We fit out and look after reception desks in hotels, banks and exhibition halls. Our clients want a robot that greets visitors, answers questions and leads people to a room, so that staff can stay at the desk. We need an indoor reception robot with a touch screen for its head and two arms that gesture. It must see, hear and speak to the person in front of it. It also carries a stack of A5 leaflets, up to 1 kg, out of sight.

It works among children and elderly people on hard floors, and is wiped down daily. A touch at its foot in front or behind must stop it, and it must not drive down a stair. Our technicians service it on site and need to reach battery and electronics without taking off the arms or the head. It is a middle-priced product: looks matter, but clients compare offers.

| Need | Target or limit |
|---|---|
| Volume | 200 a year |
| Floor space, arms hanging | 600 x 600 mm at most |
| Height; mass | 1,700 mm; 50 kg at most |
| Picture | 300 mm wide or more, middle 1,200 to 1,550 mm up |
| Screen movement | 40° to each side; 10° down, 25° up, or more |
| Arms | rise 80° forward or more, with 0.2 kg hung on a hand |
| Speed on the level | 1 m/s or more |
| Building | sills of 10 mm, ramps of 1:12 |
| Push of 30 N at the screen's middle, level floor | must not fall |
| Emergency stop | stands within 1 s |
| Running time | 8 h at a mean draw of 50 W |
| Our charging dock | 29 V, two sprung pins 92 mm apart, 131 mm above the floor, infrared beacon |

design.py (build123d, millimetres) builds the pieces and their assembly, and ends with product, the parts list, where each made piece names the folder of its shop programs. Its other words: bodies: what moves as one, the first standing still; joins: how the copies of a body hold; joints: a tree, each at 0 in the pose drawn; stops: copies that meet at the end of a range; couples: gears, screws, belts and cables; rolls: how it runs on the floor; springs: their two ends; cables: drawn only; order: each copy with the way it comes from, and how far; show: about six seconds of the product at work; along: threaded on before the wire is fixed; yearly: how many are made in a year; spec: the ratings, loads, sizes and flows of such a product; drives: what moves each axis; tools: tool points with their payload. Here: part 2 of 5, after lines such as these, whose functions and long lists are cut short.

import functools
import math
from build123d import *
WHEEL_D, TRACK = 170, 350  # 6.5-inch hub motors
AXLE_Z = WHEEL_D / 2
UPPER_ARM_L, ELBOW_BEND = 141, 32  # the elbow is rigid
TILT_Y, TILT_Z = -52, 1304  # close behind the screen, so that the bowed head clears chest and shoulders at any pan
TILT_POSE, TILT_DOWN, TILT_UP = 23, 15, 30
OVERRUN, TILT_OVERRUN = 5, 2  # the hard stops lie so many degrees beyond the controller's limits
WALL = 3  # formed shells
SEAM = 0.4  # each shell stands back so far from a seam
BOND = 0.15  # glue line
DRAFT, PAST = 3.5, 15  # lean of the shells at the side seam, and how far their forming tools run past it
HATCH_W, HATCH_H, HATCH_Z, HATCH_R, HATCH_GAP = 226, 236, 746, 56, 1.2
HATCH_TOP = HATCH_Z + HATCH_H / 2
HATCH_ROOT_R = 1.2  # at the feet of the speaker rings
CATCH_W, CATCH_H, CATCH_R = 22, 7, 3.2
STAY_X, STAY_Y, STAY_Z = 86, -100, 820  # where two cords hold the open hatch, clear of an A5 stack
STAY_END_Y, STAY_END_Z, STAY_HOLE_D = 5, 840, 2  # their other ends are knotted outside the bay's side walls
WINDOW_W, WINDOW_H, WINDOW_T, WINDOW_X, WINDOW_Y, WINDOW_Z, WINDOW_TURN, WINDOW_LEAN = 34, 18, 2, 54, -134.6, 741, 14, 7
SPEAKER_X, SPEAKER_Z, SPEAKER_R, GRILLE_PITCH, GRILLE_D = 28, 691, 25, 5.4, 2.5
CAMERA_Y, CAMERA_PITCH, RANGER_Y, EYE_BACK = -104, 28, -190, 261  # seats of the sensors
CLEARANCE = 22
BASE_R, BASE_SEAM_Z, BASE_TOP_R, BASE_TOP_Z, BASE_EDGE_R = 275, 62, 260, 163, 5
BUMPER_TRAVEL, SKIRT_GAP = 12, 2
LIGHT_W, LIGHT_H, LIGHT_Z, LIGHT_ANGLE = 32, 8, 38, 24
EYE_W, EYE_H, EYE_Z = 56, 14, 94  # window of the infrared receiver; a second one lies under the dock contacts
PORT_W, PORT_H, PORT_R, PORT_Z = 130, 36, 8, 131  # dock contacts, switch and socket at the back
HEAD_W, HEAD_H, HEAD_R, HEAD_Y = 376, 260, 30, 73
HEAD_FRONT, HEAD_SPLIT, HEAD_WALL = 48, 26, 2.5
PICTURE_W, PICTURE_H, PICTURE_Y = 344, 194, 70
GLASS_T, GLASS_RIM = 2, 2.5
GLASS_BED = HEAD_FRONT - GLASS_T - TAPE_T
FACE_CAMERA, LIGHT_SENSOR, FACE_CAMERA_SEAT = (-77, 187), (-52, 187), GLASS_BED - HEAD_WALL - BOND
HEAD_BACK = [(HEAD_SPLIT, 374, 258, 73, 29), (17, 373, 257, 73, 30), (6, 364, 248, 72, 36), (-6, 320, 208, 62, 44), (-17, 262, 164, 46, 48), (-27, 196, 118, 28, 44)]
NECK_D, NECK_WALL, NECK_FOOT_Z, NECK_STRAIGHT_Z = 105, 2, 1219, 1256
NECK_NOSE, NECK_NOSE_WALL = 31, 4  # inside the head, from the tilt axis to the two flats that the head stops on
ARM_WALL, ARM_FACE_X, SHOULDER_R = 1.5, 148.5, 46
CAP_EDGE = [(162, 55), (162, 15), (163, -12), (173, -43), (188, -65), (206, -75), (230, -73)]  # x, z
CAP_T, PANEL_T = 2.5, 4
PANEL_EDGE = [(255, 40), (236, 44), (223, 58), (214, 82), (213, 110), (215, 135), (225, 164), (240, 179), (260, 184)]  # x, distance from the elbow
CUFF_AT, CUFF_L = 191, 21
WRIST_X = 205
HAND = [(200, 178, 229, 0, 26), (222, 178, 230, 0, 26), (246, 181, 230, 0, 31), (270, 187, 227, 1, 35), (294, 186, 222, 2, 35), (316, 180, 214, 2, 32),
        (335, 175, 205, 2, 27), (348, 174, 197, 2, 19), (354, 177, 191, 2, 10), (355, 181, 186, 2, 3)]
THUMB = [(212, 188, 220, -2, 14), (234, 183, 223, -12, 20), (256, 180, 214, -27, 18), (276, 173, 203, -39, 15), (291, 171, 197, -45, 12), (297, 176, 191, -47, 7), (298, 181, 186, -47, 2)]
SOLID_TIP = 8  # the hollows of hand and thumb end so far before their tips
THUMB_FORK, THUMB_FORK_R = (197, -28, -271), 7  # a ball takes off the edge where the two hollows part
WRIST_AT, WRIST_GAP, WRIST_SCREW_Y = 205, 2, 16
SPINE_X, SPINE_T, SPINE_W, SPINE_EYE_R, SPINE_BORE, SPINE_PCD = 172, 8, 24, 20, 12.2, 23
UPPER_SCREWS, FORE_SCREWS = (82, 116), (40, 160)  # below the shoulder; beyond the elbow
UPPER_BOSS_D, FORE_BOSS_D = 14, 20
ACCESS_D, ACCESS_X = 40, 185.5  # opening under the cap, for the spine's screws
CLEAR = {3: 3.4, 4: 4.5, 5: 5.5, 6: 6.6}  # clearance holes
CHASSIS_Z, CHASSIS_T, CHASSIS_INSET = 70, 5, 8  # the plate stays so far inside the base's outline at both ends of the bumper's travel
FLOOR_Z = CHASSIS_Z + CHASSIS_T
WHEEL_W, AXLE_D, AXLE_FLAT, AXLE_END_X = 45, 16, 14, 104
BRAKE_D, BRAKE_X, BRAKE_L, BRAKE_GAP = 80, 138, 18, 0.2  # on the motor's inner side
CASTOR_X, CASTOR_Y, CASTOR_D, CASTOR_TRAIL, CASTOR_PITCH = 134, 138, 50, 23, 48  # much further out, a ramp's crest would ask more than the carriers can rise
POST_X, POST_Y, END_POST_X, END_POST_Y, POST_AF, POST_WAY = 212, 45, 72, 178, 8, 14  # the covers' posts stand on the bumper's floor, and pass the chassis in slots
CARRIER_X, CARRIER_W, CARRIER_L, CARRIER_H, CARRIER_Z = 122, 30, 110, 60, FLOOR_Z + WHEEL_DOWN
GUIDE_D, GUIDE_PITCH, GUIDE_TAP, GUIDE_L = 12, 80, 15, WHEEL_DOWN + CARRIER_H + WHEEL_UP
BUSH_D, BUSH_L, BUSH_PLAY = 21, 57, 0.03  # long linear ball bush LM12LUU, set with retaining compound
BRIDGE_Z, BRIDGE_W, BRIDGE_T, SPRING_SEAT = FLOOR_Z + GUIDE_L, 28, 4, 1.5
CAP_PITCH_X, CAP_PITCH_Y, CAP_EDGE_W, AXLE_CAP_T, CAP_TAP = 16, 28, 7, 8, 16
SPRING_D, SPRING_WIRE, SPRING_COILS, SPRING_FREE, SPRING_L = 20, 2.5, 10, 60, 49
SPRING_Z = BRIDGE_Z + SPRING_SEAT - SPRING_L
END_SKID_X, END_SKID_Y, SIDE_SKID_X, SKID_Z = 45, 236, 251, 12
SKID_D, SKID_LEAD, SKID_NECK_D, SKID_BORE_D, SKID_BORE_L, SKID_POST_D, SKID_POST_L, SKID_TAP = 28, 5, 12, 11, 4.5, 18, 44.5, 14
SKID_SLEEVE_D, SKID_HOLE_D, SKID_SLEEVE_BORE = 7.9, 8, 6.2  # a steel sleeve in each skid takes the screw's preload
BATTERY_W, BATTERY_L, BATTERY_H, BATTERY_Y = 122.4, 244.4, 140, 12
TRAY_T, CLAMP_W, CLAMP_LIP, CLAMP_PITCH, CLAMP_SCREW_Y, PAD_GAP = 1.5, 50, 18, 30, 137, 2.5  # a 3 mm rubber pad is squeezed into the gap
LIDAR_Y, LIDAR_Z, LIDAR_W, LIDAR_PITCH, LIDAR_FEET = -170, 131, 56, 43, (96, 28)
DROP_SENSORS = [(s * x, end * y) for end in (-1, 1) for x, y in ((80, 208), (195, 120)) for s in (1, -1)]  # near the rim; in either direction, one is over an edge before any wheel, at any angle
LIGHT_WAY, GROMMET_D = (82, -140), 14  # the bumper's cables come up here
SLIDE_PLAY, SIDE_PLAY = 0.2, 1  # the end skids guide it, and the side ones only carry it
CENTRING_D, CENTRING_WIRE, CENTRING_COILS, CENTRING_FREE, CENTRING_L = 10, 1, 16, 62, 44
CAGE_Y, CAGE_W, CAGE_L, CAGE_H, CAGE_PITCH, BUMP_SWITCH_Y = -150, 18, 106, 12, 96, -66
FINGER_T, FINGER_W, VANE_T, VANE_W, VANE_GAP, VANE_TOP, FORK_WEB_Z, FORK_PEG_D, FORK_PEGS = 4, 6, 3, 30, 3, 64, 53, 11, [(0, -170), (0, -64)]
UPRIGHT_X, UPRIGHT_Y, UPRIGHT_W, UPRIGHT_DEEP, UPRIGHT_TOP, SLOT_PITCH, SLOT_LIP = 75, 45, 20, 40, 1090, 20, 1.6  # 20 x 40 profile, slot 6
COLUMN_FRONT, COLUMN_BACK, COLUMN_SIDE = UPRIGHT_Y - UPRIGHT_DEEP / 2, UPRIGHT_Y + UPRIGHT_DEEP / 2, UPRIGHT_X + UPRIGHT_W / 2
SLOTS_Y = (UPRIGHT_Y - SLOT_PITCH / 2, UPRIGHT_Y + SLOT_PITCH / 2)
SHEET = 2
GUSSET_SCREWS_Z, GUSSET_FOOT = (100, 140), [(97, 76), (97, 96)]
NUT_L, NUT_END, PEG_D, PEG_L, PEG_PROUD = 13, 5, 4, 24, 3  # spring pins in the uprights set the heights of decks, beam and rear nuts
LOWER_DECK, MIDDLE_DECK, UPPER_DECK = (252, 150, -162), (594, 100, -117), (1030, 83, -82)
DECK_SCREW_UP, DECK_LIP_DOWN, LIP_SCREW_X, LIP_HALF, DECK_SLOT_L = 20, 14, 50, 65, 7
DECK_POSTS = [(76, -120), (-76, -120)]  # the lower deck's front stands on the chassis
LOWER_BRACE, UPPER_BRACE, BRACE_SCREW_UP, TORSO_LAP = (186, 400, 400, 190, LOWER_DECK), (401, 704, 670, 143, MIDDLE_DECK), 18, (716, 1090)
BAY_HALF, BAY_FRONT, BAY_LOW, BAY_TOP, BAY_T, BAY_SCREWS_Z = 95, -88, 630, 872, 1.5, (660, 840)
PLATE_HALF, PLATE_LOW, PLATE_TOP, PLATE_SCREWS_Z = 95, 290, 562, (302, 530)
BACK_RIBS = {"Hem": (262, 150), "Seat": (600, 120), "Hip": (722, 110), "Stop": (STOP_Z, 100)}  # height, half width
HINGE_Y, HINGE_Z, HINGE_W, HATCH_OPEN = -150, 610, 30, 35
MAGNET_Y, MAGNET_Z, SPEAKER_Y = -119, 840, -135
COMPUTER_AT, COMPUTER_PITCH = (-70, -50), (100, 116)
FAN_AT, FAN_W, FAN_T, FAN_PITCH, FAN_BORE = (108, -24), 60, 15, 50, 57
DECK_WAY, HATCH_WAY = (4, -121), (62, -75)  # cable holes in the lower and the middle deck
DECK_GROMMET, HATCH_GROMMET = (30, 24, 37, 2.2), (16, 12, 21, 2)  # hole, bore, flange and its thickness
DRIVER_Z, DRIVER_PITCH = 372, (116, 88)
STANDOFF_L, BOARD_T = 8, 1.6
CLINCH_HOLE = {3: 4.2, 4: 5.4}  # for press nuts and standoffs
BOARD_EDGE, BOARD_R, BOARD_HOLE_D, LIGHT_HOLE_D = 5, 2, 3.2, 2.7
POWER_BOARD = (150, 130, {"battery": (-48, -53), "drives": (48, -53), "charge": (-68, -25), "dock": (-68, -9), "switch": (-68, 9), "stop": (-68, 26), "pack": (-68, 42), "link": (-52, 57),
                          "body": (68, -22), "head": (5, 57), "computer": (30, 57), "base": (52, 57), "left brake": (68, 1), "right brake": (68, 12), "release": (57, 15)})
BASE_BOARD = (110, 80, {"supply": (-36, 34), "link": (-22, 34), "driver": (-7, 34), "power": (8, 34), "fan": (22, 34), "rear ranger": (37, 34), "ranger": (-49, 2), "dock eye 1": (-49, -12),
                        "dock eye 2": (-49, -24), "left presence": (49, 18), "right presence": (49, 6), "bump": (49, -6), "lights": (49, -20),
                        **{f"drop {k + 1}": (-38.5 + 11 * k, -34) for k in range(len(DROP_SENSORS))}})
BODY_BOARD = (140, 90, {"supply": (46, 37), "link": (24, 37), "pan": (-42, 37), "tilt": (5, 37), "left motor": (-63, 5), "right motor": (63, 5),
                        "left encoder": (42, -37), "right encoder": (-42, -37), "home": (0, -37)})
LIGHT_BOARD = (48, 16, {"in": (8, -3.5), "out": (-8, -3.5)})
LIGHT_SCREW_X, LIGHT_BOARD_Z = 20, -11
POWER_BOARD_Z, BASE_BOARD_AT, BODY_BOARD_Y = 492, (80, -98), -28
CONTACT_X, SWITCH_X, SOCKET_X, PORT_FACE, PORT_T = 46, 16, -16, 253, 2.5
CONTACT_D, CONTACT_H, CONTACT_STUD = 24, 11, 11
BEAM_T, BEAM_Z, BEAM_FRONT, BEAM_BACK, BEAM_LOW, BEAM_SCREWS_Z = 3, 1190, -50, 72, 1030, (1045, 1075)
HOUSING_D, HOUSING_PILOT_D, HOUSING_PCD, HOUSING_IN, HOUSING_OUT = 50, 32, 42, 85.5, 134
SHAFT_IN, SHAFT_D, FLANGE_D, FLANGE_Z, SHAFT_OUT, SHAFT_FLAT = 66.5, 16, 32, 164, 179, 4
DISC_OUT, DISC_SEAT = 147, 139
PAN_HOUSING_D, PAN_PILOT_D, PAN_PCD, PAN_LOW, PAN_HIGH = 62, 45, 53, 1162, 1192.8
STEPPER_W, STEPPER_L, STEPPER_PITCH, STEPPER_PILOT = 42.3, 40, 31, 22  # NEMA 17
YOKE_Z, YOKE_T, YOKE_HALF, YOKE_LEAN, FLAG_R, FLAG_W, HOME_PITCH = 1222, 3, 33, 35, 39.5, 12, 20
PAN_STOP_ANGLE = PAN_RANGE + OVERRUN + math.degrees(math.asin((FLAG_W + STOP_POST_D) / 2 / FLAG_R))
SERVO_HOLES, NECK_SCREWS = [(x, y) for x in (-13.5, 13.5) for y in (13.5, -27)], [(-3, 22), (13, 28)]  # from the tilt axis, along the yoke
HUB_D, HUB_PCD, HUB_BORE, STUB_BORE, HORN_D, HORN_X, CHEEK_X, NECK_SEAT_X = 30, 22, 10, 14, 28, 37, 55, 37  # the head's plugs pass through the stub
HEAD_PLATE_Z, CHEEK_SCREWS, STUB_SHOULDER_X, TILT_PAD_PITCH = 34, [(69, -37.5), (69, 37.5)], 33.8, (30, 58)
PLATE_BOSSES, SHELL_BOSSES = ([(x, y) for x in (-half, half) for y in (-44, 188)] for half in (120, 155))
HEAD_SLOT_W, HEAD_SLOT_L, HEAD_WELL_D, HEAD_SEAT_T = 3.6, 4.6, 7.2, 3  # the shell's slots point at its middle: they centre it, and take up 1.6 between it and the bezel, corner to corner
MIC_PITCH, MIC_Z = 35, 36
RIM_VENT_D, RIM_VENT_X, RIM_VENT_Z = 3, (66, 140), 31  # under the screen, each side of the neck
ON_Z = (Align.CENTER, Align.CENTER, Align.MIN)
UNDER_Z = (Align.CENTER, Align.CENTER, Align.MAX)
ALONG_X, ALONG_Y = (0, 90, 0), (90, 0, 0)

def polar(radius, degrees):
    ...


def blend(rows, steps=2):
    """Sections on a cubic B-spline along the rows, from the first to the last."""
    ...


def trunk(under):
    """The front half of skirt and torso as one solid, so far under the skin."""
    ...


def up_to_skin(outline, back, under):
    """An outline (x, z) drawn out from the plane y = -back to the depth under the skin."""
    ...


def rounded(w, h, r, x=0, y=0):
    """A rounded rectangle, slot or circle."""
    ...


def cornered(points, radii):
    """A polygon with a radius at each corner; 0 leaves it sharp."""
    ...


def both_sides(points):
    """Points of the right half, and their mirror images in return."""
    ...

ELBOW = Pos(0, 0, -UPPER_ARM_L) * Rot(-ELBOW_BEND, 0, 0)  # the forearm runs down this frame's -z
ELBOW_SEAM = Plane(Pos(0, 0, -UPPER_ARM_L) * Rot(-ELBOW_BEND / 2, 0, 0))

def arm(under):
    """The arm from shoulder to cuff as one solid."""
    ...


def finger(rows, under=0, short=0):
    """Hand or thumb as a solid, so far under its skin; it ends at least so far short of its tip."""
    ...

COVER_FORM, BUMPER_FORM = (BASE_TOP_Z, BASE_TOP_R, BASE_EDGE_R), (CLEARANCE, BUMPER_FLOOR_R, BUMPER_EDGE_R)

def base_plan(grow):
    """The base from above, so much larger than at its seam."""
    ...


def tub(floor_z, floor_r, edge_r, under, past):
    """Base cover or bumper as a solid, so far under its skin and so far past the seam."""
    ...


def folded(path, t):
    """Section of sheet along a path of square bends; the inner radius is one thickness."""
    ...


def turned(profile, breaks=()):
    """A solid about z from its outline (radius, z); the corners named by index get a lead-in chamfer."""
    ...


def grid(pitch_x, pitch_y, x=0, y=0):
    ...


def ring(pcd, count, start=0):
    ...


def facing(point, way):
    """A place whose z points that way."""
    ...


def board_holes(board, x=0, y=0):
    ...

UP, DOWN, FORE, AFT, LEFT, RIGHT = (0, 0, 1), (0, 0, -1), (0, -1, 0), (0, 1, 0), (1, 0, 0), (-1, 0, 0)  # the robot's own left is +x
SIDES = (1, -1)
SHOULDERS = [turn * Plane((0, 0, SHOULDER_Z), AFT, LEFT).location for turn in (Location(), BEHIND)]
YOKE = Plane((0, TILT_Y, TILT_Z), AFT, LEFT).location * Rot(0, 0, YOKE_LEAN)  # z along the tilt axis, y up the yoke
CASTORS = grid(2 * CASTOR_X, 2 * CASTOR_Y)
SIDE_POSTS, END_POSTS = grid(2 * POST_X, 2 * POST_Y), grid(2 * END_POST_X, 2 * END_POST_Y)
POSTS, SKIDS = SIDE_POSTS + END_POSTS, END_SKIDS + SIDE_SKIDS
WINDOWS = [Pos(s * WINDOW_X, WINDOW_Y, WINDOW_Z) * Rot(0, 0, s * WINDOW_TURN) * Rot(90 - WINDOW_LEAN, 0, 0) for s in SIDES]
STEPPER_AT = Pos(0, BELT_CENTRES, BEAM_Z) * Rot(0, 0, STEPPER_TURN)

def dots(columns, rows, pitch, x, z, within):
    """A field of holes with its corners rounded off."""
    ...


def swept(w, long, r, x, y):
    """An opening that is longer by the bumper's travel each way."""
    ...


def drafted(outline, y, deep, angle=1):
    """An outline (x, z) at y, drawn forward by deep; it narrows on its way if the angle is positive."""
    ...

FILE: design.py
def hatch_blank():
    return drafted(rounded(HATCH_W - 2 * HATCH_GAP + 1, HATCH_H - 2 * HATCH_GAP + 1, HATCH_R - HATCH_GAP, 0, HATCH_Z), -70, 100, 0.6)


def at_window(frame, w, h, depth, keep, angle):
    """A block along the pull that ends so deep under a window's face."""
    x, y, z = (frame * Pos(0, 0, -depth)).position
    with BuildPart() as block:
        add(drafted(rounded(w, h, 0.5 + 2 * (angle < -1), x, z), y + 12, 24, angle))
        split(bisect_by=Plane(frame).offset(-depth), keep=keep)
    return block.part


def hatch_back():
    """Speaker rings, bosses for the cords and the magnet, and window pads."""
    with BuildPart() as back:
        for s in SIDES:
            with Locations(facing((s * SPEAKER_X, SPEAKER_Y, SPEAKER_Z), FORE)):
                add(turned([(SPEAKER_R + r, z) for r, z in ((0.2, -2), (1.5, -2), (1.9, 20), (-1.1, 20), (-0.7, 0), (0.15, 0))]))
            with Locations(facing((s * STAY_X, STAY_Y, STAY_Z), FORE)):
                add(turned([(1.15, 0), (3.3, 0), (3.5, 14), (0, 14), (0, 7.5), (1.05, 7.5)]))
        with Locations(facing((0, MAGNET_Y, MAGNET_Z), FORE)):
            add(turned([(5.15, 0), (6.5, 0), (6.7, 10), (0, 10), (0, 3), (5.1, 3)]))
        add([at_window(frame, WINDOW_W + 4, WINDOW_H + 4, WINDOW_T + 2, Keep.TOP, -2) for frame in WINDOWS])
        add(trunk(WALL / 2), mode=Mode.INTERSECT)
    return back.part


@functools.cache
def hatch_room():
    """The room behind the hatch; it leaves a radius at both feet of each speaker ring."""
    with BuildPart() as room:
        add(trunk(WALL))
        add(hatch_back(), mode=Mode.SUBTRACT)
        rims = [edge for face in room.faces().filter_by(GeomType.BSPLINE) for edge in face.edges()]
        fillet([rim for rim in rims if math.dist((abs((rim @ 0.5).X), (rim @ 0.5).Z), (SPEAKER_X, SPEAKER_Z)) < SPEAKER_R + WALL], HATCH_ROOT_R)
    return room.part


@functools.cache
def hatch_openings():
    """Grilles, finger notch, and a pocket with a hole for each window."""
    with BuildPart() as grilles:
        with BuildSketch(Plane.XZ.offset(-SPEAKER_Y)):
            with Locations(*(spot for s in SIDES for spot in dots(7, 8, GRILLE_PITCH, s * SPEAKER_X, SPEAKER_Z, SPEAKER_R - GRILLE_D))):
                Circle(GRILLE_D / 2)
        extrude(amount=30)
    notch = drafted(cornered([(14, HATCH_TOP - 7), (-14, HATCH_TOP - 7), (-14, HATCH_TOP - 15), (14, HATCH_TOP - 15)], (1, 1, 6, 6)), MAGNET_Y, 20, -1)
    return [grilles.part, notch, *(at_window(frame, w, h, depth, Keep.TOP, -1) for frame in WINDOWS for w, h, depth in ((WINDOW_W + 0.4, WINDOW_H + 0.4, WINDOW_T), (25.4, 13, 5)))]


def make_hatch():
    with BuildPart() as hatch:
        add(hatch_blank())
        add(trunk(0), mode=Mode.INTERSECT)
        add(hatch_room(), mode=Mode.SUBTRACT)
        add(hatch_openings(), mode=Mode.SUBTRACT)
    return hatch.part


def make_hatch_hinge():
    with BuildPart() as arm:
        with BuildSketch(Plane.YZ):  # swan neck, knuckle and heel
            with Locations((HINGE_Y, HINGE_Z)):
                Circle(32)
                Circle(25, mode=Mode.SUBTRACT)
                Polygon((0, 0), polar(60, 42), polar(60, 105), align=None, mode=Mode.INTERSECT)
                SlotCenterPoint(polar(14, 42), (0, 0), 8)
                Rectangle(8, 12, align=(Align.CENTER, Align.MAX))
                Circle(2.2, mode=Mode.SUBTRACT)
        extrude(amount=HINGE_W / 2, both=True)
        with BuildSketch(Plane.XZ.offset(-HINGE_Y - 5)):  # the pad that is bonded to the hatch
            add(rounded(HINGE_W + 14, 24, 3, 0, HINGE_Z + 35))
        extrude(amount=20)
        add(trunk(WALL + BOND), mode=Mode.INTERSECT)
    return arm.part


def make_hatch_catch():
    with BuildPart() as catch:
        with BuildSketch(Plane.XZ.offset(-MAGNET_Y - 6)):  # flange, and the tongue that the hatch shuts on
            add(rounded(44, 18, 3, 0, HATCH_TOP + 11))
        extrude(amount=20)
        with BuildSketch(Plane.XZ.offset(-MAGNET_Y)):
            add(rounded(32, 44, 4, 0, HATCH_TOP - 11))
        extrude(amount=-6)
        add(trunk(WALL + BOND), mode=Mode.INTERSECT)
        add(up_to_skin(rounded(CATCH_W - 1.2, CATCH_H - 0.6, 2.6, 0, HATCH_TOP + CATCH_H / 2 - 0.3), -MAGNET_Y - 2, 0))
        with Locations(facing((0, MAGNET_Y, MAGNET_Z), AFT)):
            Cylinder(5.1, 3, align=ON_Z, mode=Mode.SUBTRACT)
    return catch.part


def make_hatch_window():
    with BuildPart() as window:
        Box(WINDOW_W, WINDOW_H, WINDOW_T, align=UNDER_Z)
    return window.part


def cover_plug(w, h, r, z, back):
    """A plug for an opening in the base cover's wall, flush outside, with a flange behind."""
    with BuildPart() as plug:
        for grow, under in ((-0.3, 0), (5, WALL + BOND)):
            with BuildPart():
                with BuildSketch(Plane.XZ.offset(back)):
                    add(rounded(w + 2 * grow, h + 2 * grow, r + grow, 0, z))
                extrude(amount=30)
                add(tub(*COVER_FORM, under, PAST), mode=Mode.INTERSECT)
    return plug.part


def make_base_window():
    with BuildPart() as window:
        add(cover_plug(EYE_W, EYE_H, EYE_H, EYE_Z, EYE_BACK))
        with Locations((0, -EYE_BACK, EYE_Z)):
            Box(36 + 2 * BOND, 12, 9 + 2 * BOND, mode=Mode.SUBTRACT)
    return window.part


def make_port_panel():
    with BuildPart() as panel:
        add(cover_plug(PORT_W, PORT_H, PORT_R, PORT_Z, PORT_FACE - 6))
        with BuildSketch(Plane.XZ.offset(PORT_FACE), Plane.XZ.offset(PORT_FACE - PORT_T - 30)):
            add(rounded(PORT_W - 6, PORT_H - 6, 5, 0, PORT_Z))
        extrude(amount=30, mode=Mode.SUBTRACT)
        with BuildSketch(Plane.XZ):
            with Locations((CONTACT_X, PORT_Z), (-CONTACT_X, PORT_Z)):
                Circle(CLEAR[4] / 2)
            with Locations((SWITCH_X, PORT_Z)):
                Rectangle(19.2, 13)  # rocker switch 21 x 15
            with Locations((SOCKET_X, PORT_Z)):
                Circle(6.1)  # M12 barrel socket
        extrude(amount=BASE_R, mode=Mode.SUBTRACT)
    return panel.part


CONTACT_PROFILE = [(0, -CONTACT_STUD), (2, -CONTACT_STUD), (2, 0), (CONTACT_D / 2, 0), (CONTACT_D / 2, CONTACT_H), (0, CONTACT_H)]  # the stud is M4
CONTACT_BREAKS = [(1, 0.5), (4, 1)]


def make_dock_contact():
    return turned(CONTACT_PROFILE, CONTACT_BREAKS)


def make_light_lens():
    with BuildPart() as lens:
        with BuildSketch(Plane.XY.offset(0.3)):
            SlotOverall(LIGHT_W - 2 * BOND, LIGHT_H - 2 * BOND)
        extrude(amount=-6)
        with BuildSketch(Plane.XY.offset(-5.5)):
            RectangleRounded(2 * LIGHT_SCREW_X + 6, 13, 3)
        extrude(amount=-2)
        with Locations((LIGHT_SCREW_X, 0, LIGHT_BOARD_Z), (-LIGHT_SCREW_X, 0, LIGHT_BOARD_Z)):
            Cylinder(2.6, 4, align=ON_Z)
            Cylinder(0.85, 6, align=ON_Z, mode=Mode.SUBTRACT)
    return lens.part


# ================================================================ head and neck
def make_head_bezel():
    with BuildPart() as bezel:
        with BuildSketch(Plane.XY.offset(HEAD_SPLIT)):
            add(rounded(HEAD_W, HEAD_H, HEAD_R, 0, HEAD_Y))
        extrude(amount=HEAD_FRONT - HEAD_SPLIT)
        fillet(bezel.edges().group_by(Axis.Z)[-1], 1.2)
        with BuildSketch(Plane.XY.offset(GLASS_BED)):  # bed of the glass
            add(rounded(HEAD_W - 2 * GLASS_RIM + 0.6, HEAD_H - 2 * GLASS_RIM + 0.6, HEAD_R - GLASS_RIM + 0.3, 0, HEAD_Y))
        extrude(amount=GLASS_T + 1, mode=Mode.SUBTRACT)
        with BuildSketch(Plane.XY.offset(HEAD_SPLIT)):
            add(rounded(HEAD_W - 2 * HEAD_WALL, HEAD_H - 2 * HEAD_WALL, HEAD_R - HEAD_WALL, 0, HEAD_Y))
        extrude(amount=GLASS_BED - HEAD_WALL - HEAD_SPLIT, mode=Mode.SUBTRACT)
        with BuildSketch(Plane.XY.offset(GLASS_BED)):  # for display and camera
            add([rounded(PICTURE_W + 9, PICTURE_H + 13, 2, 0, PICTURE_Y), rounded(46, 16, 2, FACE_CAMERA[0] + 11, FACE_CAMERA[1])])
        extrude(amount=-HEAD_WALL, mode=Mode.SUBTRACT)
        for bosses, z in ((PLATE_BOSSES, HEAD_PLATE_Z + SHEET), (SHELL_BOSSES, HEAD_SPLIT)):
            with Locations(*((x, y, z) for x, y in bosses)):
                Cylinder(4.5, GLASS_BED - 1 - z, align=ON_Z)
                Cylinder(2, 7, align=ON_Z, mode=Mode.SUBTRACT)
        with BuildSketch(Plane.XZ):  # room for the collar when the head bows
            add(rounded(NECK_D + 4, 16, 8, 0, HEAD_SPLIT))
        extrude(amount=HEAD_H, mode=Mode.SUBTRACT)
        with Locations(*((MIC_PITCH * (k - 2.5), HEAD_Y + HEAD_H / 2, MIC_Z) for k in range(6))):  # microphone ports
            Cylinder(1, 3 * HEAD_WALL, rotation=ALONG_Y, mode=Mode.SUBTRACT)
        with Locations(*((s * x, HEAD_Y - HEAD_H / 2, RIM_VENT_Z) for s in SIDES for x in RIM_VENT_X)):
            Cylinder(RIM_VENT_D / 2, 3 * HEAD_WALL, rotation=ALONG_Y, mode=Mode.SUBTRACT)
    return bezel.part


def head_back(under):
    """The back of the head as a solid, so far under its skin."""
    with BuildPart() as back:
        for z, w, h, y, r in blend(HEAD_BACK):
            with BuildSketch(Plane.XY.offset(z + under * (HEAD_SPLIT - z) / (HEAD_SPLIT - HEAD_BACK[-1][0]))):
                add(rounded(w - 2 * under, h - 2 * under, r - under, 0, y))
        loft()
    return back.part


@functools.cache
def head_room():
    with BuildPart() as room:
        add(head_back(HEAD_WALL))
        with Locations(*((x, y, HEAD_SPLIT) for x, y in SHELL_BOSSES)):
            Cone(HEAD_WELL_D / 2 + 2.8, HEAD_WELL_D / 2 + 2.1, 40, align=UNDER_Z, mode=Mode.SUBTRACT)
    return room.part


@functools.cache
def head_openings():
    """Screw wells, vents, and the slot that the neck swings in; all widen towards the back."""
    with BuildPart() as openings:
        with Locations(*((x, y, HEAD_SPLIT - HEAD_SEAT_T) for x, y in SHELL_BOSSES)):
            Cone(HEAD_WELL_D / 2 + 0.7, HEAD_WELL_D / 2, 40, align=UNDER_Z)
        with BuildSketch(Plane.XY.offset(HEAD_SPLIT)):
            for x, y in SHELL_BOSSES:
                with Locations((x, y)):
                    SlotOverall(HEAD_SLOT_L, HEAD_SLOT_W, rotation=math.degrees(math.atan2(y - HEAD_Y, x)))
        extrude(amount=-HEAD_SEAT_T)
        for outlines, z, deep in ((rounded(NECK_D + 4, 202, NECK_D, 0, -49), HEAD_SPLIT, 60), ([rounded(3, 30, 3, 8 * k, 122) for k in range(-6, 7)], -2, 30)):
            with BuildSketch(Plane.XY.offset(z)):
                add(outlines)
            extrude(amount=deep, dir=DOWN, taper=-1)
    return openings.part


def make_head_shell():
    with BuildPart() as shell:
        add(head_back(0))
        add(head_room(), mode=Mode.SUBTRACT)
        add(head_openings(), mode=Mode.SUBTRACT)
    return shell.part

def neck_form(radius, nose, foot, chin):
    """A collar that leans forward into a ball about the tilt axis. The ball is cut back to a nose with two flats, and under it to a chin that rises so many degrees."""
    lean = math.degrees(math.atan2(-TILT_Y, TILT_Z - NECK_STRAIGHT_Z))
    reach = math.hypot(TILT_Y, TILT_Z - NECK_STRAIGHT_Z)
    down, up = TILT_DOWN + TILT_OVERRUN, TILT_UP + TILT_OVERRUN
    with BuildSketch() as knee:
        with Locations((0, NECK_STRAIGHT_Z)):
            Polygon(polar(NECK_D, lean / 2), (0, 0), polar(NECK_D, 180 - chin), (-NECK_D, -NECK_D), (NECK_D, -NECK_D), align=None)
    with BuildSketch() as face:
        with Locations((TILT_Y, TILT_Z)):
            tip = Vector(polar(nose / math.cos(math.radians(down + up) / 2), 180 + (down - up) / 2))
            flats = [tip + Vector(polar(NECK_D, 270 + down)), tip, tip + Vector(polar(NECK_D, 90 - up))]
            add(cornered([(p.X, p.Y) for p in (*flats, Vector(-NECK_D, NECK_D), Vector(-NECK_D, -NECK_D))], (0, nose, 0, 0, 0)))
    with BuildPart() as form:
        with BuildPart():
            with Locations((0, 0, foot)):
                Cylinder(radius, 80, rotation=(0, 0, 90), align=ON_Z)
            extrude(Plane.YZ * knee.sketch, amount=NECK_D, both=True, mode=Mode.INTERSECT)
        with BuildPart():
            with BuildSketch(Plane(Pos(0, TILT_Y, TILT_Z) * Rot(lean, 0, 0) * Plane.YZ.location)):
                with BuildLine():
                    CenterArc((0, 0), radius, 0, 90)
                    Polyline((0, radius), (0, -reach - 30), (radius, -reach - 30), (radius, 0))
                make_face()
            revolve(axis=Axis((0, TILT_Y, TILT_Z), (0, TILT_Y, TILT_Z - NECK_STRAIGHT_Z)))
            for outline in (knee, face):
                extrude(Plane.YZ * outline.sketch, amount=NECK_D, both=True, mode=Mode.SUBTRACT)
    return form.part


def make_neck():
    pads = [YOKE * Pos(x, y) * Rot(0, 90 - 90 * s, 0) for x, y in NECK_SCREWS for s in SIDES]
    with BuildPart() as room:
        add(neck_form(NECK_D / 2 - NECK_WALL, NECK_NOSE - NECK_NOSE_WALL, NECK_FOOT_Z - 1, 5))
        with Locations(*(pad * Pos(0, 0, YOKE_HALF) for pad in pads)):
            Cylinder(7, 30, align=ON_Z, mode=Mode.SUBTRACT)
    with BuildPart() as neck:
        add(neck_form(NECK_D / 2, NECK_NOSE, NECK_FOOT_Z, 0))
        add(room.part, mode=Mode.SUBTRACT)
        with Locations(YOKE):
            Cylinder(HUB_D / 2 + 1, 2 * NECK_D, mode=Mode.SUBTRACT)
        with Locations(*(pad * Pos(0, 0, NECK_SEAT_X) for pad in pads)):
            Cylinder(CLEAR[3] / 2, 10, mode=Mode.SUBTRACT)
            Cylinder(3.3, 30, align=ON_Z, mode=Mode.SUBTRACT)
    return neck.part


# ================================================================ arms; the left one lies at +x
SPINE_UPPER = [(0, -down) for down in UPPER_SCREWS]
SPINE_FORE = [tuple((ELBOW * Pos(0, 0, -down)).position)[1:] for down in FORE_SCREWS]


def mirrored(piece):
    with BuildPart() as other:
        add(piece)
        mirror(about=Plane.YZ, mode=Mode.REPLACE)
    return other.part


def arm_room(screws, boss_d):
    """The inside of an arm shell, less the bosses that reach the spine"""
    with BuildPart() as room:
        add(arm(ARM_WALL))
        with Locations(*(facing((SPINE_X, y, z), RIGHT) for y, z in screws)):
            Cylinder(boss_d / 2, 40, align=ON_Z, mode=Mode.SUBTRACT)
    return room.part


def screw_wells(screws):
    with BuildPart() as holes:
        with Locations(*(facing((SPINE_X - 4, y, z), RIGHT) for y, z in screws)):
            Cylinder(4.3, 40, align=ON_Z)
            Cylinder(CLEAR[4] / 2, 9)
    return holes.part


@functools.cache
def make_upper_arm_left():
    with BuildPart() as room:
        add(arm_room(SPINE_UPPER, UPPER_BOSS_D))
        split(bisect_by=ELBOW_SEAM.offset(SEAM + ARM_WALL))
        split(bisect_by=Plane.YZ.offset(ARM_FACE_X + ARM_WALL))
        with Locations(facing((ACCESS_X, 0, 0), LEFT)):
            Cylinder(ACCESS_D / 2 + 2.5, 40, align=ON_Z, mode=Mode.SUBTRACT)
    with BuildPart() as upper:
        add(arm(0))
        split(bisect_by=ELBOW_SEAM.offset(SEAM))
        split(bisect_by=Plane.YZ.offset(ARM_FACE_X))
        add([room.part, screw_wells(SPINE_UPPER)], mode=Mode.SUBTRACT)
        with Locations(facing((SPINE_X, 0, 0), LEFT)):
            Cylinder(ACCESS_D / 2, 50, align=ON_Z, mode=Mode.SUBTRACT)
            Cylinder(FLANGE_D / 2 + 2, 50, align=UNDER_Z, mode=Mode.SUBTRACT)
        with Locations((SPINE_X + SPINE_T / 2, 0, -UPPER_ARM_L)):
            Box(SPINE_T + 0.6, 2 * SPINE_EYE_R + 1, 24, mode=Mode.SUBTRACT)
    return upper.part


def from_elbow(solid):
    """Forearm, panel, cuff and hand are built in the elbow's frame."""
    return solid.moved(ELBOW.inverse())


@functools.cache
def make_forearm_left():
    seam = Plane(ELBOW.inverse() * ELBOW_SEAM.location)
    with BuildPart() as room:
        add(from_elbow(arm_room(SPINE_FORE, FORE_BOSS_D)))
        split(bisect_by=seam.offset(-SEAM - ARM_WALL), keep=Keep.BOTTOM)
        split(bisect_by=Plane.XY.offset(-CUFF_AT - 5))
    with BuildPart() as forearm:
        add(from_elbow(arm(0)))
        split(bisect_by=seam.offset(-SEAM), keep=Keep.BOTTOM)
        split(bisect_by=Plane.XY.offset(SEAM - CUFF_AT))
        add([room.part, from_elbow(screw_wells(SPINE_FORE))], mode=Mode.SUBTRACT)
        with Locations((SPINE_X + SPINE_T / 2, 0, 0)):
            Box(SPINE_T + 0.6, SPINE_W + 2, 24, mode=Mode.SUBTRACT)
    return forearm.part


def overlay(edge, corners, inside, outside):
    """A raised panel between two solids, within an outline seen from the front."""
    with BuildPart() as panel:
        with BuildSketch(Plane.XZ):
            with BuildLine():
                Spline(*edge)
                Polyline(edge[-1], *corners, edge[0])
            make_face()
        extrude(amount=60, both=True)
        add(outside, mode=Mode.INTERSECT)
        add(inside, mode=Mode.SUBTRACT)
    return panel.part


@functools.cache
def make_shoulder_cap_left():
    r = ACCESS_D / 2 - 0.2
    with BuildPart() as hooks:  # two snap hooks catch behind the rim of the access hole, and let go on 45 degree ramps
        add(turned([(r - 1.5, ACCESS_X - 4), (r - 0.4, ACCESS_X - 4), (r + 1, ACCESS_X - 1.4), (r + 1, ACCESS_X - 0.9), (r, ACCESS_X + 0.1), (r, 215), (r - 1.5, 215)]), rotation=ALONG_X)
        Box(500, 60, 8, mode=Mode.INTERSECT)
        add(arm(-CAP_T / 2), mode=Mode.INTERSECT)
    with BuildPart() as cap:
        add(overlay(CAP_EDGE, [(CAP_EDGE[-1][0], CAP_EDGE[0][1])], arm(-BOND), arm(-CAP_T)))
        add(hooks.part)
    return cap.part


@functools.cache
def make_forearm_panel_left():
    return overlay([(x, -down) for x, down in PANEL_EDGE], [], from_elbow(arm(-BOND)), from_elbow(arm(-PANEL_T)))


def arm_slice(under, start, end):
    """The forearm between two distances from the elbow, so far under its skin."""
    with BuildPart() as length:
        add(from_elbow(arm(under)))
        with Locations((WRIST_X, 0, -start)):
            Box(120, 120, end - start, align=UNDER_Z, mode=Mode.INTERSECT)
    return length.part


@functools.cache
def make_cuff_left():
    with BuildPart() as cuff:
        add(arm_slice(0.4, CUFF_AT + SEAM, CUFF_AT + CUFF_L))
        add(arm_slice(ARM_WALL + BOND, CUFF_AT - 7, CUFF_AT + 2))  # spigot
        add(arm_slice(2 * ARM_WALL, CUFF_AT - 8, WRIST_AT - 3), mode=Mode.SUBTRACT)
        with BuildSketch(Plane.XY.offset(-WRIST_AT)):
            with Locations((WRIST_X - 1, 0)):
                Circle(HAND[0][4] + WRIST_GAP + 1)
        extrude(amount=-CUFF_L, mode=Mode.SUBTRACT)
        with Locations(*((WRIST_X, s * WRIST_SCREW_Y, -WRIST_AT) for s in SIDES)):
            Cylinder(1.7, 8, mode=Mode.SUBTRACT)
    return cuff.part


@functools.cache
def make_hand_left():
    with BuildPart() as room:
        add([finger(HAND, ARM_WALL, SOLID_TIP), finger(THUMB, ARM_WALL + 1, SOLID_TIP)])
        with Locations(THUMB_FORK):
            Sphere(THUMB_FORK_R, rotation=ALONG_Y)
        split(bisect_by=Plane.XY.offset(-WRIST_AT - 3), keep=Keep.BOTTOM)
        with Locations(*((WRIST_X, s * WRIST_SCREW_Y, -WRIST_AT) for s in SIDES)):
            Cylinder(3.5, 13, align=UNDER_Z, mode=Mode.SUBTRACT)
    with BuildPart() as hand:
        add(finger(HAND))
        add(finger(THUMB))
        split(bisect_by=Plane.XY.offset(-WRIST_AT), keep=Keep.BOTTOM)
        add(room.part, mode=Mode.SUBTRACT)
        with Locations((WRIST_X, 0, -WRIST_AT)):
            Cylinder(10, 4, align=UNDER_Z, mode=Mode.SUBTRACT)
            with Locations((0, WRIST_SCREW_Y), (0, -WRIST_SCREW_Y)):
                Cylinder(1.15, 14, align=UNDER_Z, mode=Mode.SUBTRACT)
    return hand.part


def make_upper_arm_right():
    return mirrored(make_upper_arm_left())


def make_forearm_right():
    return mirrored(make_forearm_left())


def make_shoulder_cap_right():
    return mirrored(make_shoulder_cap_left())


def make_forearm_panel_right():
    return mirrored(make_forearm_panel_left())


def make_cuff_right():
    return mirrored(make_cuff_left())


def make_hand_right():
    return mirrored(make_hand_left())


@functools.cache
def make_shoulder_disc_left():
    """It follows the torso's side in front, and stands on the bearing housing through the shells' notch."""
    rim = SHOULDERS[0] * Pos(0, 0, DISC_OUT)
    with BuildPart() as disc:
        with Locations(rim):
            Box(2 * SHOULDER_R, 2 * SHOULDER_R, 20, align=UNDER_Z)
        split(bisect_by=Plane.XZ)
        add(trunk(-SEAM), mode=Mode.SUBTRACT)
        extrude(disc.faces().sort_by(Axis.Y)[-1], amount=SHOULDER_R)  # straight behind, so that the rear shell slides out
        with Locations(rim):
            Cylinder(SHOULDER_R - 0.5, 50, mode=Mode.INTERSECT)
        with Locations(SHOULDERS[0] * Pos(0, 0, HOUSING_OUT)):
            with Locations(*ring(HOUSING_PCD, 2, 90)):
                Cylinder(4.8, DISC_OUT - HOUSING_OUT, align=ON_Z)
                Cylinder(CLEAR[3] / 2, 40, mode=Mode.SUBTRACT)
                with Locations((0, 0, DISC_SEAT - HOUSING_OUT)):
                    Cylinder(3.1, 20, align=ON_Z, mode=Mode.SUBTRACT)
            Cylinder(FLANGE_D / 2 + 0.5, 40, mode=Mode.SUBTRACT)
    return disc.part


def make_shoulder_disc_right():
    return mirrored(make_shoulder_disc_left())


# ================================================================ chassis
def pierce(spots, d, deep=100):
    """Holes through the piece that is being built, at places or at points of the plan."""
    with BuildPart() as drills:
        with Locations(*spots):
            Cylinder(d / 2, 2 * deep)
    return drills.part


CASTOR_HOLES = [spot for x, y in CASTORS for spot in grid(CASTOR_PITCH, CASTOR_PITCH, x, y)]
CARRIERS = [Pos(s * CARRIER_X, 0) for s in SIDES]
GUIDES, CAP_HOLES = [(0, s * GUIDE_PITCH / 2) for s in SIDES], grid(CAP_PITCH_X, CAP_PITCH_Y)  # from a carrier's middle
GUIDE_HOLES = [(s * CARRIER_X, y) for s in SIDES for _, y in GUIDES]
CLAMP_HOLES = grid(CLAMP_PITCH, 2 * CLAMP_SCREW_Y, 0, BATTERY_Y)
GUSSET_HOLES = [(s * x, y) for s in SIDES for x, y in GUSSET_FOOT]
UPRIGHT_HOLES = [(s * UPRIGHT_X, y) for s in SIDES for y in SLOTS_Y]
LIDAR_HOLES = grid(*LIDAR_FEET, 0, LIDAR_Y)
CAGE_HOLES, BUMP_SWITCH_HOLES = [(0, CAGE_Y + s * CAGE_PITCH / 2) for s in SIDES], [(0, BUMP_SWITCH_Y + s * HOME_PITCH / 2) for s in SIDES]


def wheel_window(s):
    """Room for wheel, brake, axle cap and motor cable, and for the posts beside the wheel."""
    inner, outer = (TRACK / 2 + k * (WHEEL_W / 2 + 6.5) for k in (-1, 1))
    wheel, post, brake, cap = WHEEL_D / 2 + 7, POST_Y + BUMPER_TRAVEL + POST_WAY / 2, BRAKE_D / 2 + 4, CAP_PITCH_Y / 2 + CAP_EDGE_W + 3
    slot_x, slot_y = POST_X + POST_WAY / 2, 2 * POST_Y - post
    half = [(slot_y, outer), (slot_y, slot_x), (post, slot_x), (post, outer), (wheel, outer), (wheel, inner), (brake, inner), (brake, BRAKE_X - 3), (cap, BRAKE_X - 3), (cap, AXLE_END_X - 2)]
    with BuildSketch() as window:
        add([cornered([(s * x, y) for y, x in both_sides(half)], [4] * 2 * len(half)), rounded(32, 16, 16, s * (AXLE_END_X - 2))])
    return window.sketch


def make_chassis_plate():
    with BuildPart() as plate:
        with BuildSketch():
            with Locations((0, BUMPER_TRAVEL)):
                add(base_plan(-CHASSIS_INSET))
            with Locations((0, -BUMPER_TRAVEL)):
                add(base_plan(-CHASSIS_INSET), mode=Mode.INTERSECT)
            add([*(wheel_window(s) for s in SIDES), *(swept(POST_WAY, POST_WAY, POST_WAY, x, y) for x, y in END_POSTS)], mode=Mode.SUBTRACT)
            for spots, d in ((CLAMP_HOLES + GUSSET_HOLES + LIDAR_HOLES + CAGE_HOLES, 4), (BUMP_SWITCH_HOLES, 3), (DROP_SENSORS, 12.4), ([LIGHT_WAY], GROMMET_D),
                             (CASTOR_HOLES + GUIDE_HOLES + SKIDS, CLEAR[6]), (UPRIGHT_HOLES, CLEAR[5]), (DECK_POSTS, CLEAR[4])):
                with Locations(*spots):
                    Circle(d / 2, mode=Mode.SUBTRACT)
        extrude(amount=CHASSIS_T)
    return plate.part


BUSH_Z, SHAFT_WAY, SPRING_BORE, AXLE_SEAT = CARRIER_Z + CARRIER_H - BUSH_L, GUIDE_D + 2, SPRING_D + 1, AXLE_D + 0.05


def make_wheel_carrier():
    """Built on its underside: a seat for the axle, and from above a bore for each ball bush and a pocket for the spring."""
    with BuildPart() as carrier:
        Box(CARRIER_W, CARRIER_L, CARRIER_H, align=ON_Z)
        with BuildSketch(Plane.YZ):
            add(rounded(AXLE_SEAT, 2 * AXLE_SEAT, AXLE_SEAT, 0, AXLE_Z - CARRIER_Z - AXLE_SEAT / 2))
        extrude(amount=CARRIER_W, both=True, mode=Mode.SUBTRACT)
        with Locations((0, 0, CARRIER_H)):
            Hole(SPRING_BORE / 2, CARRIER_Z + CARRIER_H - SPRING_Z)
            with Locations(*GUIDES):
                CounterBoreHole(SHAFT_WAY / 2, (BUSH_D + BUSH_PLAY) / 2, BUSH_L)
        chamfer(carrier.edges().filter_by(GeomType.CIRCLE).group_by(Axis.Z)[-1], 0.5)
        add(pierce(CAP_HOLES, 5, CAP_TAP), mode=Mode.SUBTRACT)  # M5
    return carrier.part


def make_spring_bridge():
    """It ties the shafts' upper ends, seats the spring, and stops the carrier."""
    with BuildPart() as bridge:
        with BuildSketch():
            RectangleRounded(BRIDGE_W, GUIDE_PITCH + 2 * GUIDE_D, 5)
            with Locations(*GUIDES):
                Circle(CLEAR[6] / 2, mode=Mode.SUBTRACT)
        extrude(amount=BRIDGE_T)
        Cylinder(SPRING_BORE / 2, SPRING_SEAT, align=ON_Z, mode=Mode.SUBTRACT)
    return bridge.part


def make_axle_cap():
    with BuildPart() as cap:
        with BuildSketch():
            RectangleRounded(CAP_PITCH_X + 2 * CAP_EDGE_W, CAP_PITCH_Y + 2 * CAP_EDGE_W, 5)
            with Locations(*CAP_HOLES):
                Circle(CLEAR[5] / 2, mode=Mode.SUBTRACT)
        extrude(amount=AXLE_CAP_T)
    return cap.part


def coil(d, wire, long):
    """The room that a fitted spring takes."""
    with BuildPart() as spring:
        Cylinder(d / 2, long, align=ON_Z)
        Cylinder(d / 2 - wire, long, align=ON_Z, mode=Mode.SUBTRACT)
    return spring.part


def make_wheel_spring():
    return coil(SPRING_D, SPRING_WIRE, SPRING_L)


def make_bumper_spring():
    return coil(CENTRING_D, CENTRING_WIRE, CENTRING_L)


POST_L, DECK_POST_L, POST_TAP = BASE_TOP_Z - CLEARANCE - 2 * WALL, LOWER_DECK[0] - FLOOR_Z, 12


def hexagon_post(long):
    with BuildPart() as post:
        with BuildSketch():
            RegularPolygon(POST_AF / 2, 6, major_radius=False)
        extrude(amount=long)
        add(pierce([(0, 0, 0), (0, 0, long)], 4, POST_TAP), mode=Mode.SUBTRACT)  # M4
    return post.part


def make_cover_post():
    return hexagon_post(POST_L)


def make_deck_post():
    return hexagon_post(DECK_POST_L)


SLIDE_Z, SKID_TOP = CLEARANCE - SLIDE_PLAY, CHASSIS_Z - SKID_POST_L  # the bumper's floor runs between the skid's shoulder and its post
SKID_PROFILE = [(SKID_D / 2, SKID_Z), (SKID_D / 2, SLIDE_Z), (SKID_NECK_D / 2, SLIDE_Z), (SKID_NECK_D / 2, SKID_TOP), (SKID_HOLE_D / 2, SKID_TOP),
                (SKID_HOLE_D / 2, SKID_Z + SKID_BORE_L), (SKID_BORE_D / 2, SKID_Z + SKID_BORE_L), (SKID_BORE_D / 2, SKID_Z)]
SKID_BREAKS = [(0, SKID_LEAD), (3, 0.3)]
SKID_SLEEVE_PROFILE = [(SKID_SLEEVE_D / 2, SKID_Z + SKID_BORE_L), (SKID_SLEEVE_D / 2, SKID_TOP), (SKID_SLEEVE_BORE / 2, SKID_TOP), (SKID_SLEEVE_BORE / 2, SKID_Z + SKID_BORE_L)]
SKID_SLEEVE_BREAKS = [(1, 0.2)]
CENTRING_Z, CAGE_POCKET = CHASSIS_Z - CENTRING_D / 2 - 0.2, CENTRING_D + 0.4


def make_skid():
    return turned(SKID_PROFILE, SKID_BREAKS)


def make_skid_sleeve():
    return turned(SKID_SLEEVE_PROFILE, SKID_SLEEVE_BREAKS)


def make_skid_post():
    with BuildPart() as post:
        Cylinder(SKID_POST_D / 2, SKID_POST_L, align=ON_Z)
        add(pierce([(0, 0, 0), (0, 0, SKID_POST_L)], 6, SKID_TAP), mode=Mode.SUBTRACT)  # M6
    return post.part


def make_spring_cage():
    """The chassis plate is its lid; the fork's fingers come up through the slit."""
    with BuildPart() as cage:
        with BuildSketch():
            RectangleRounded(CAGE_W, CAGE_L, 4)
            Rectangle(FINGER_T + 0.6, CENTRING_L + 2 * (FINGER_W + BUMPER_TRAVEL + 1), mode=Mode.SUBTRACT)
            with GridLocations(0, CAGE_PITCH, 1, 2):
                Circle(CLEAR[4] / 2, mode=Mode.SUBTRACT)
        extrude(amount=-CAGE_H)
        Box(CENTRING_D + 0.6, CENTRING_L, CAGE_POCKET, align=UNDER_Z, mode=Mode.SUBTRACT)
    return cage.part


def make_bumper_fork():
    """A finger at each end of the spring, and a vane whose gap lets the switch's beam through."""
    foot, reach = CLEARANCE + WALL + BOND, CENTRING_L / 2 + 0.1
    front, back = CAGE_Y - reach - FINGER_W, BUMP_SWITCH_Y + VANE_W / 2
    with BuildPart() as fork:
        with BuildSketch(Plane.XY.offset(foot)):
            add(rounded(24, back - front + 8, 4, 0, (front + back) / 2))
        extrude(amount=3)
        with Locations(*((x, y, CLEARANCE) for x, y in FORK_PEGS)):
            Cylinder(FORK_PEG_D / 2 - BOND, foot - CLEARANCE, align=ON_Z)
        with Locations((0, (front + back) / 2, foot)):
            Box(FINGER_T, back - front, FORK_WEB_Z - foot, align=ON_Z)
        with Locations(*((0, CAGE_Y + s * (reach + FINGER_W / 2), foot) for s in SIDES)):
            Box(FINGER_T, FINGER_W, CHASSIS_Z - 0.6 - foot, align=ON_Z)
        with Locations(*((0, BUMP_SWITCH_Y + s * (VANE_W + VANE_GAP) / 4, foot) for s in SIDES)):
            Box(VANE_T, (VANE_W - VANE_GAP) / 2, VANE_TOP - foot, align=ON_Z)
    return fork.part


def make_battery_tray():
    side, t = BATTERY_W / 2 + 0.5 + TRAY_T / 2, TRAY_T
    with BuildPart() as tray:
        with BuildSketch(Plane.XZ.offset(-BATTERY_Y)):
            add(folded(both_sides([(side, 30), (side, t / 2)]), t))
        extrude(amount=CLAMP_SCREW_Y + 10, both=True)
        add(pierce(CLAMP_HOLES, CLEAR[4]), mode=Mode.SUBTRACT)
    return tray.part


def make_battery_clamp():
    """One at each end, built about the battery's middle; the pack slides out once the rear one is off."""
    end, top = BATTERY_L / 2 + 0.5 + TRAY_T / 2, BATTERY_H + PAD_GAP + TRAY_T / 2
    with BuildPart() as clamp:
        with BuildSketch(Plane.YZ):
            add(folded([(CLAMP_SCREW_Y + 10, TRAY_T / 2), (end, TRAY_T / 2), (end, top), (end - CLAMP_LIP, top)], TRAY_T))
        extrude(amount=CLAMP_W / 2, both=True)
        add(pierce([(s * CLAMP_PITCH / 2, CLAMP_SCREW_Y) for s in SIDES], CLEAR[4]), mode=Mode.SUBTRACT)
    return clamp.part


def make_lidar_bracket():
    leg, top = LIDAR_FEET[0] / 2 - 12, LIDAR_Z - FLOOR_Z - SHEET / 2
    with BuildPart() as bracket:
        with BuildSketch(Plane.XZ):
            add(folded(both_sides([(leg + 22, SHEET / 2), (leg, SHEET / 2), (leg, top)]), SHEET))
        extrude(amount=LIDAR_W / 2, both=True)
        add([pierce(grid(*LIDAR_FEET), CLEAR[4]), pierce(grid(LIDAR_PITCH, LIDAR_PITCH), CLEAR[3])], mode=Mode.SUBTRACT)
    return bracket.part


# ================================================================ column
UPRIGHT_L, CORE_D, CORE_TAP = UPRIGHT_TOP - FLOOR_Z, 4.2, 16
T_SLOT = both_sides([(3.1, -1), (3.1, SLOT_LIP), (5.25, SLOT_LIP), (5.25, 3.8), (3.05, 6)])  # across, depth


def upright_section():
    with BuildSketch() as section:
        Rectangle(UPRIGHT_W, UPRIGHT_DEEP)
        for s in SIDES:
            with Locations(*(Pos(0, s * SLOT_PITCH / 2) * Rot(0, 0, turn) * Pos(0, -UPRIGHT_W / 2) for turn in (90, -90, 90 + 90 * s))):
                Polygon(*T_SLOT, align=None, mode=Mode.SUBTRACT)
        Polygon(*both_sides([(3, -5.2), (6.5, -1.7), (6.5, 1.7), (3, 5.2)]), align=None, mode=Mode.SUBTRACT)
        with GridLocations(0, SLOT_PITCH, 1, 2):
            Circle(CORE_D / 2, mode=Mode.SUBTRACT)
    return section.sketch


DECKS = (LOWER_DECK, MIDDLE_DECK, UPPER_DECK)
PEG_UNDER = NUT_END + PEG_D / 2  # under its screw, so that the slot nut stands on it
FRONT_PEGS, BACK_PEGS, SIDE_PEG = [z + DECK_SCREW_UP - PEG_UNDER for z, _, _ in DECKS], [z - PEG_UNDER for z, _ in BACK_RIBS.values()], BEAM_LOW - PEG_D / 2
PEG_HOLES = [*(((0, -UPRIGHT_DEEP / 2, z - FLOOR_Z), AFT) for z in FRONT_PEGS), *(((0, UPRIGHT_DEEP / 2, z - FLOOR_Z), FORE) for z in BACK_PEGS), ((-UPRIGHT_W / 2, 0, SIDE_PEG - FLOOR_Z), LEFT)]


def make_upright():
    with BuildPart() as upright:
        extrude(upright_section(), amount=UPRIGHT_L)
        add(pierce([(0, s * SLOT_PITCH / 2) for s in SIDES], 5, CORE_TAP), mode=Mode.SUBTRACT)  # M5
        with Locations(*(facing(*hole) for hole in PEG_HOLES)):
            Cylinder(PEG_D / 2, UPRIGHT_W, align=ON_Z, mode=Mode.SUBTRACT)
    return upright.part


def make_gusset_left():
    x, back, top = COLUMN_SIDE + SHEET / 2, GUSSET_FOOT[-1][1] + 10, GUSSET_SCREWS_Z[-1] + 15
    with BuildPart() as gusset:
        with BuildSketch(Plane.XZ):
            add(folded([(x, top), (x, FLOOR_Z + SHEET / 2), (GUSSET_FOOT[0][0] + 8, FLOOR_Z + SHEET / 2)], SHEET))
        extrude(amount=-back)
        with BuildSketch(Plane.YZ):
            add(cornered([(COLUMN_FRONT, FLOOR_Z), (back, FLOOR_Z), (back, FLOOR_Z + 14), (COLUMN_BACK, top), (COLUMN_FRONT, top)], (0, 0, 0, 5, 5)))
        extrude(amount=CARRIER_X, mode=Mode.INTERSECT)
        add([pierce(GUSSET_FOOT, CLEAR[4]), pierce([facing((x, y, z), LEFT) for y in SLOTS_Y for z in GUSSET_SCREWS_Z], CLEAR[4])], mode=Mode.SUBTRACT)
    return gusset.part


def make_gusset_right():
    return mirrored(make_gusset_left())


def deck(z, half, lip, brace=None, lip_slot=CLEAR[4]):
    """A shelf on the uprights' front faces, hung on two pegs. Its lip carries a front shell, and its wings the skirt's braces."""
    back, middle, wing = COLUMN_FRONT - SHEET / 2, z + SHEET / 2, brace[3] + 10 if brace else half
    with BuildPart() as shelf:
        with BuildSketch(Plane.YZ):
            add(folded([(back, z + DECK_SCREW_UP + 12), (back, middle), (lip + SHEET / 2, middle), (lip + SHEET / 2, z - DECK_LIP_DOWN - 10)], SHEET))
        extrude(amount=wing, both=True)
        with BuildSketch(Plane.XY.offset(z)):
            Polygon(*both_sides([(LIP_HALF, lip), (LIP_HALF, lip + 12), (half, lip + 22), (wing, COLUMN_FRONT - 12), (wing, COLUMN_FRONT)]), align=None)
        extrude(amount=50, both=True, mode=Mode.INTERSECT)
        for s in SIDES:
            with BuildSketch(Plane.XZ.offset(-back)):
                with Locations((s * UPRIGHT_X, z + DECK_SCREW_UP)):
                    Circle(CLEAR[4] / 2)
                    with Locations((0, -PEG_UNDER)):
                        Circle(PEG_D / 2 + 0.15)
                if brace:
                    add(rounded(CLEAR[4], DECK_SLOT_L, CLEAR[4], s * brace[3], z + BRACE_SCREW_UP))
            with BuildSketch(Plane.XZ.offset(-lip - SHEET / 2)):
                add(rounded(CLEAR[4], lip_slot, CLEAR[4], s * LIP_SCREW_X, z - DECK_LIP_DOWN))
            extrude(amount=SHEET, both=True, mode=Mode.SUBTRACT)
    return shelf.part


def make_lower_deck():
    z = LOWER_DECK[0]
    with BuildPart() as shelf:
        add(deck(*LOWER_DECK, LOWER_BRACE))
        for spots, d in ((grid(*COMPUTER_PITCH, *COMPUTER_AT) + board_holes(BASE_BOARD, *BASE_BOARD_AT), CLINCH_HOLE[3]), (grid(FAN_PITCH, FAN_PITCH, *FAN_AT), CLINCH_HOLE[4]),
                         ([FAN_AT], FAN_BORE), ([DECK_WAY], DECK_GROMMET[0]), (DECK_POSTS, CLEAR[4])):
            add(pierce([(x, y, z) for x, y in spots], d, 5), mode=Mode.SUBTRACT)
    return shelf.part


def make_middle_deck():
    with BuildPart() as shelf:
        add(deck(*MIDDLE_DECK, UPPER_BRACE))
        add(pierce([(s * HATCH_WAY[0], HATCH_WAY[1], MIDDLE_DECK[0]) for s in SIDES], HATCH_GROMMET[0], 5), mode=Mode.SUBTRACT)
    return shelf.part

def make_upper_deck():
    """The middle deck sets the torso's height, so this lip has slots."""
    with BuildPart() as shelf:
        add(deck(*UPPER_DECK, lip_slot=DECK_SLOT_L))
        add(pierce([(x, y, UPPER_DECK[0]) for x, y in board_holes(BODY_BOARD, 0, BODY_BOARD_Y)], CLINCH_HOLE[3], 5), mode=Mode.SUBTRACT)
    return shelf.part


def make_bay_hood():
    back, side, relief = COLUMN_FRONT - BAY_T / 2, BAY_HALF - BAY_T / 2, 3 * BAY_T
    with BuildPart() as hood:
        with BuildSketch(Plane.XY.offset(BAY_LOW)):
            add(folded(both_sides([(side, BAY_FRONT), (side, back)]), BAY_T))
        extrude(amount=BAY_TOP - relief - BAY_LOW)
        with BuildSketch(Plane.YZ):
            add(folded([(back, BAY_LOW), (back, BAY_TOP - BAY_T / 2), (BAY_FRONT, BAY_TOP - BAY_T / 2)], BAY_T))
        extrude(amount=BAY_HALF - relief, both=True)
        add(pierce([facing((s * UPRIGHT_X, back, z), AFT) for s in SIDES for z in BAY_SCREWS_Z], CLEAR[4], 5), mode=Mode.SUBTRACT)
        add(pierce([facing((s * side, STAY_END_Y, STAY_END_Z), LEFT) for s in SIDES], STAY_HOLE_D, 5), mode=Mode.SUBTRACT)
    return hood.part


def make_board_plate():
    with BuildPart() as plate:
        with BuildSketch():
            add(rounded(2 * PLATE_HALF, PLATE_TOP - PLATE_LOW, 6, 0, (PLATE_TOP + PLATE_LOW) / 2))
            for spots, d in (([(s * UPRIGHT_X, z) for s in SIDES for z in PLATE_SCREWS_Z], CLEAR[4]), (grid(*DRIVER_PITCH, 0, DRIVER_Z), CLINCH_HOLE[4]), (board_holes(POWER_BOARD, 0, POWER_BOARD_Z), CLINCH_HOLE[3])):
                with Locations(*spots):
                    Circle(d / 2, mode=Mode.SUBTRACT)
        extrude(amount=SHEET)
    return plate.part


def bare_board(board, holes, d):
    with BuildPart() as bare:
        with BuildSketch():
            RectangleRounded(*board[:2], BOARD_R)
            with Locations(*holes):
                Circle(d / 2, mode=Mode.SUBTRACT)
        extrude(amount=BOARD_T)
    return bare.part


LIGHT_HOLES = [(s * LIGHT_SCREW_X, 0) for s in SIDES]


def make_power_board():
    return bare_board(POWER_BOARD, board_holes(POWER_BOARD), BOARD_HOLE_D)


def make_base_controller():
    return bare_board(BASE_BOARD, board_holes(BASE_BOARD), BOARD_HOLE_D)


def make_body_controller():
    return bare_board(BODY_BOARD, board_holes(BODY_BOARD), BOARD_HOLE_D)


def make_light_board():
    return bare_board(LIGHT_BOARD, LIGHT_HOLES, LIGHT_HOLE_D)


# ================================================================ shoulder drives
HOUSING_HOLES, DISC_HOLES, PAN_HOLES = ring(HOUSING_PCD, 3, 90), ring(HOUSING_PCD, 2, 90), ring(PAN_PCD, 4, 45)
STEPPER_HOLES = [tuple((STEPPER_AT * Pos(spot)).position)[:2] for spot in grid(STEPPER_PITCH, STEPPER_PITCH)]
HOME_HOLES, PAN_STOPS = [(s * HOME_PITCH / 2, -FLAG_R) for s in SIDES], [polar(FLAG_R, s * PAN_STOP_ANGLE - 90) for s in SIDES]
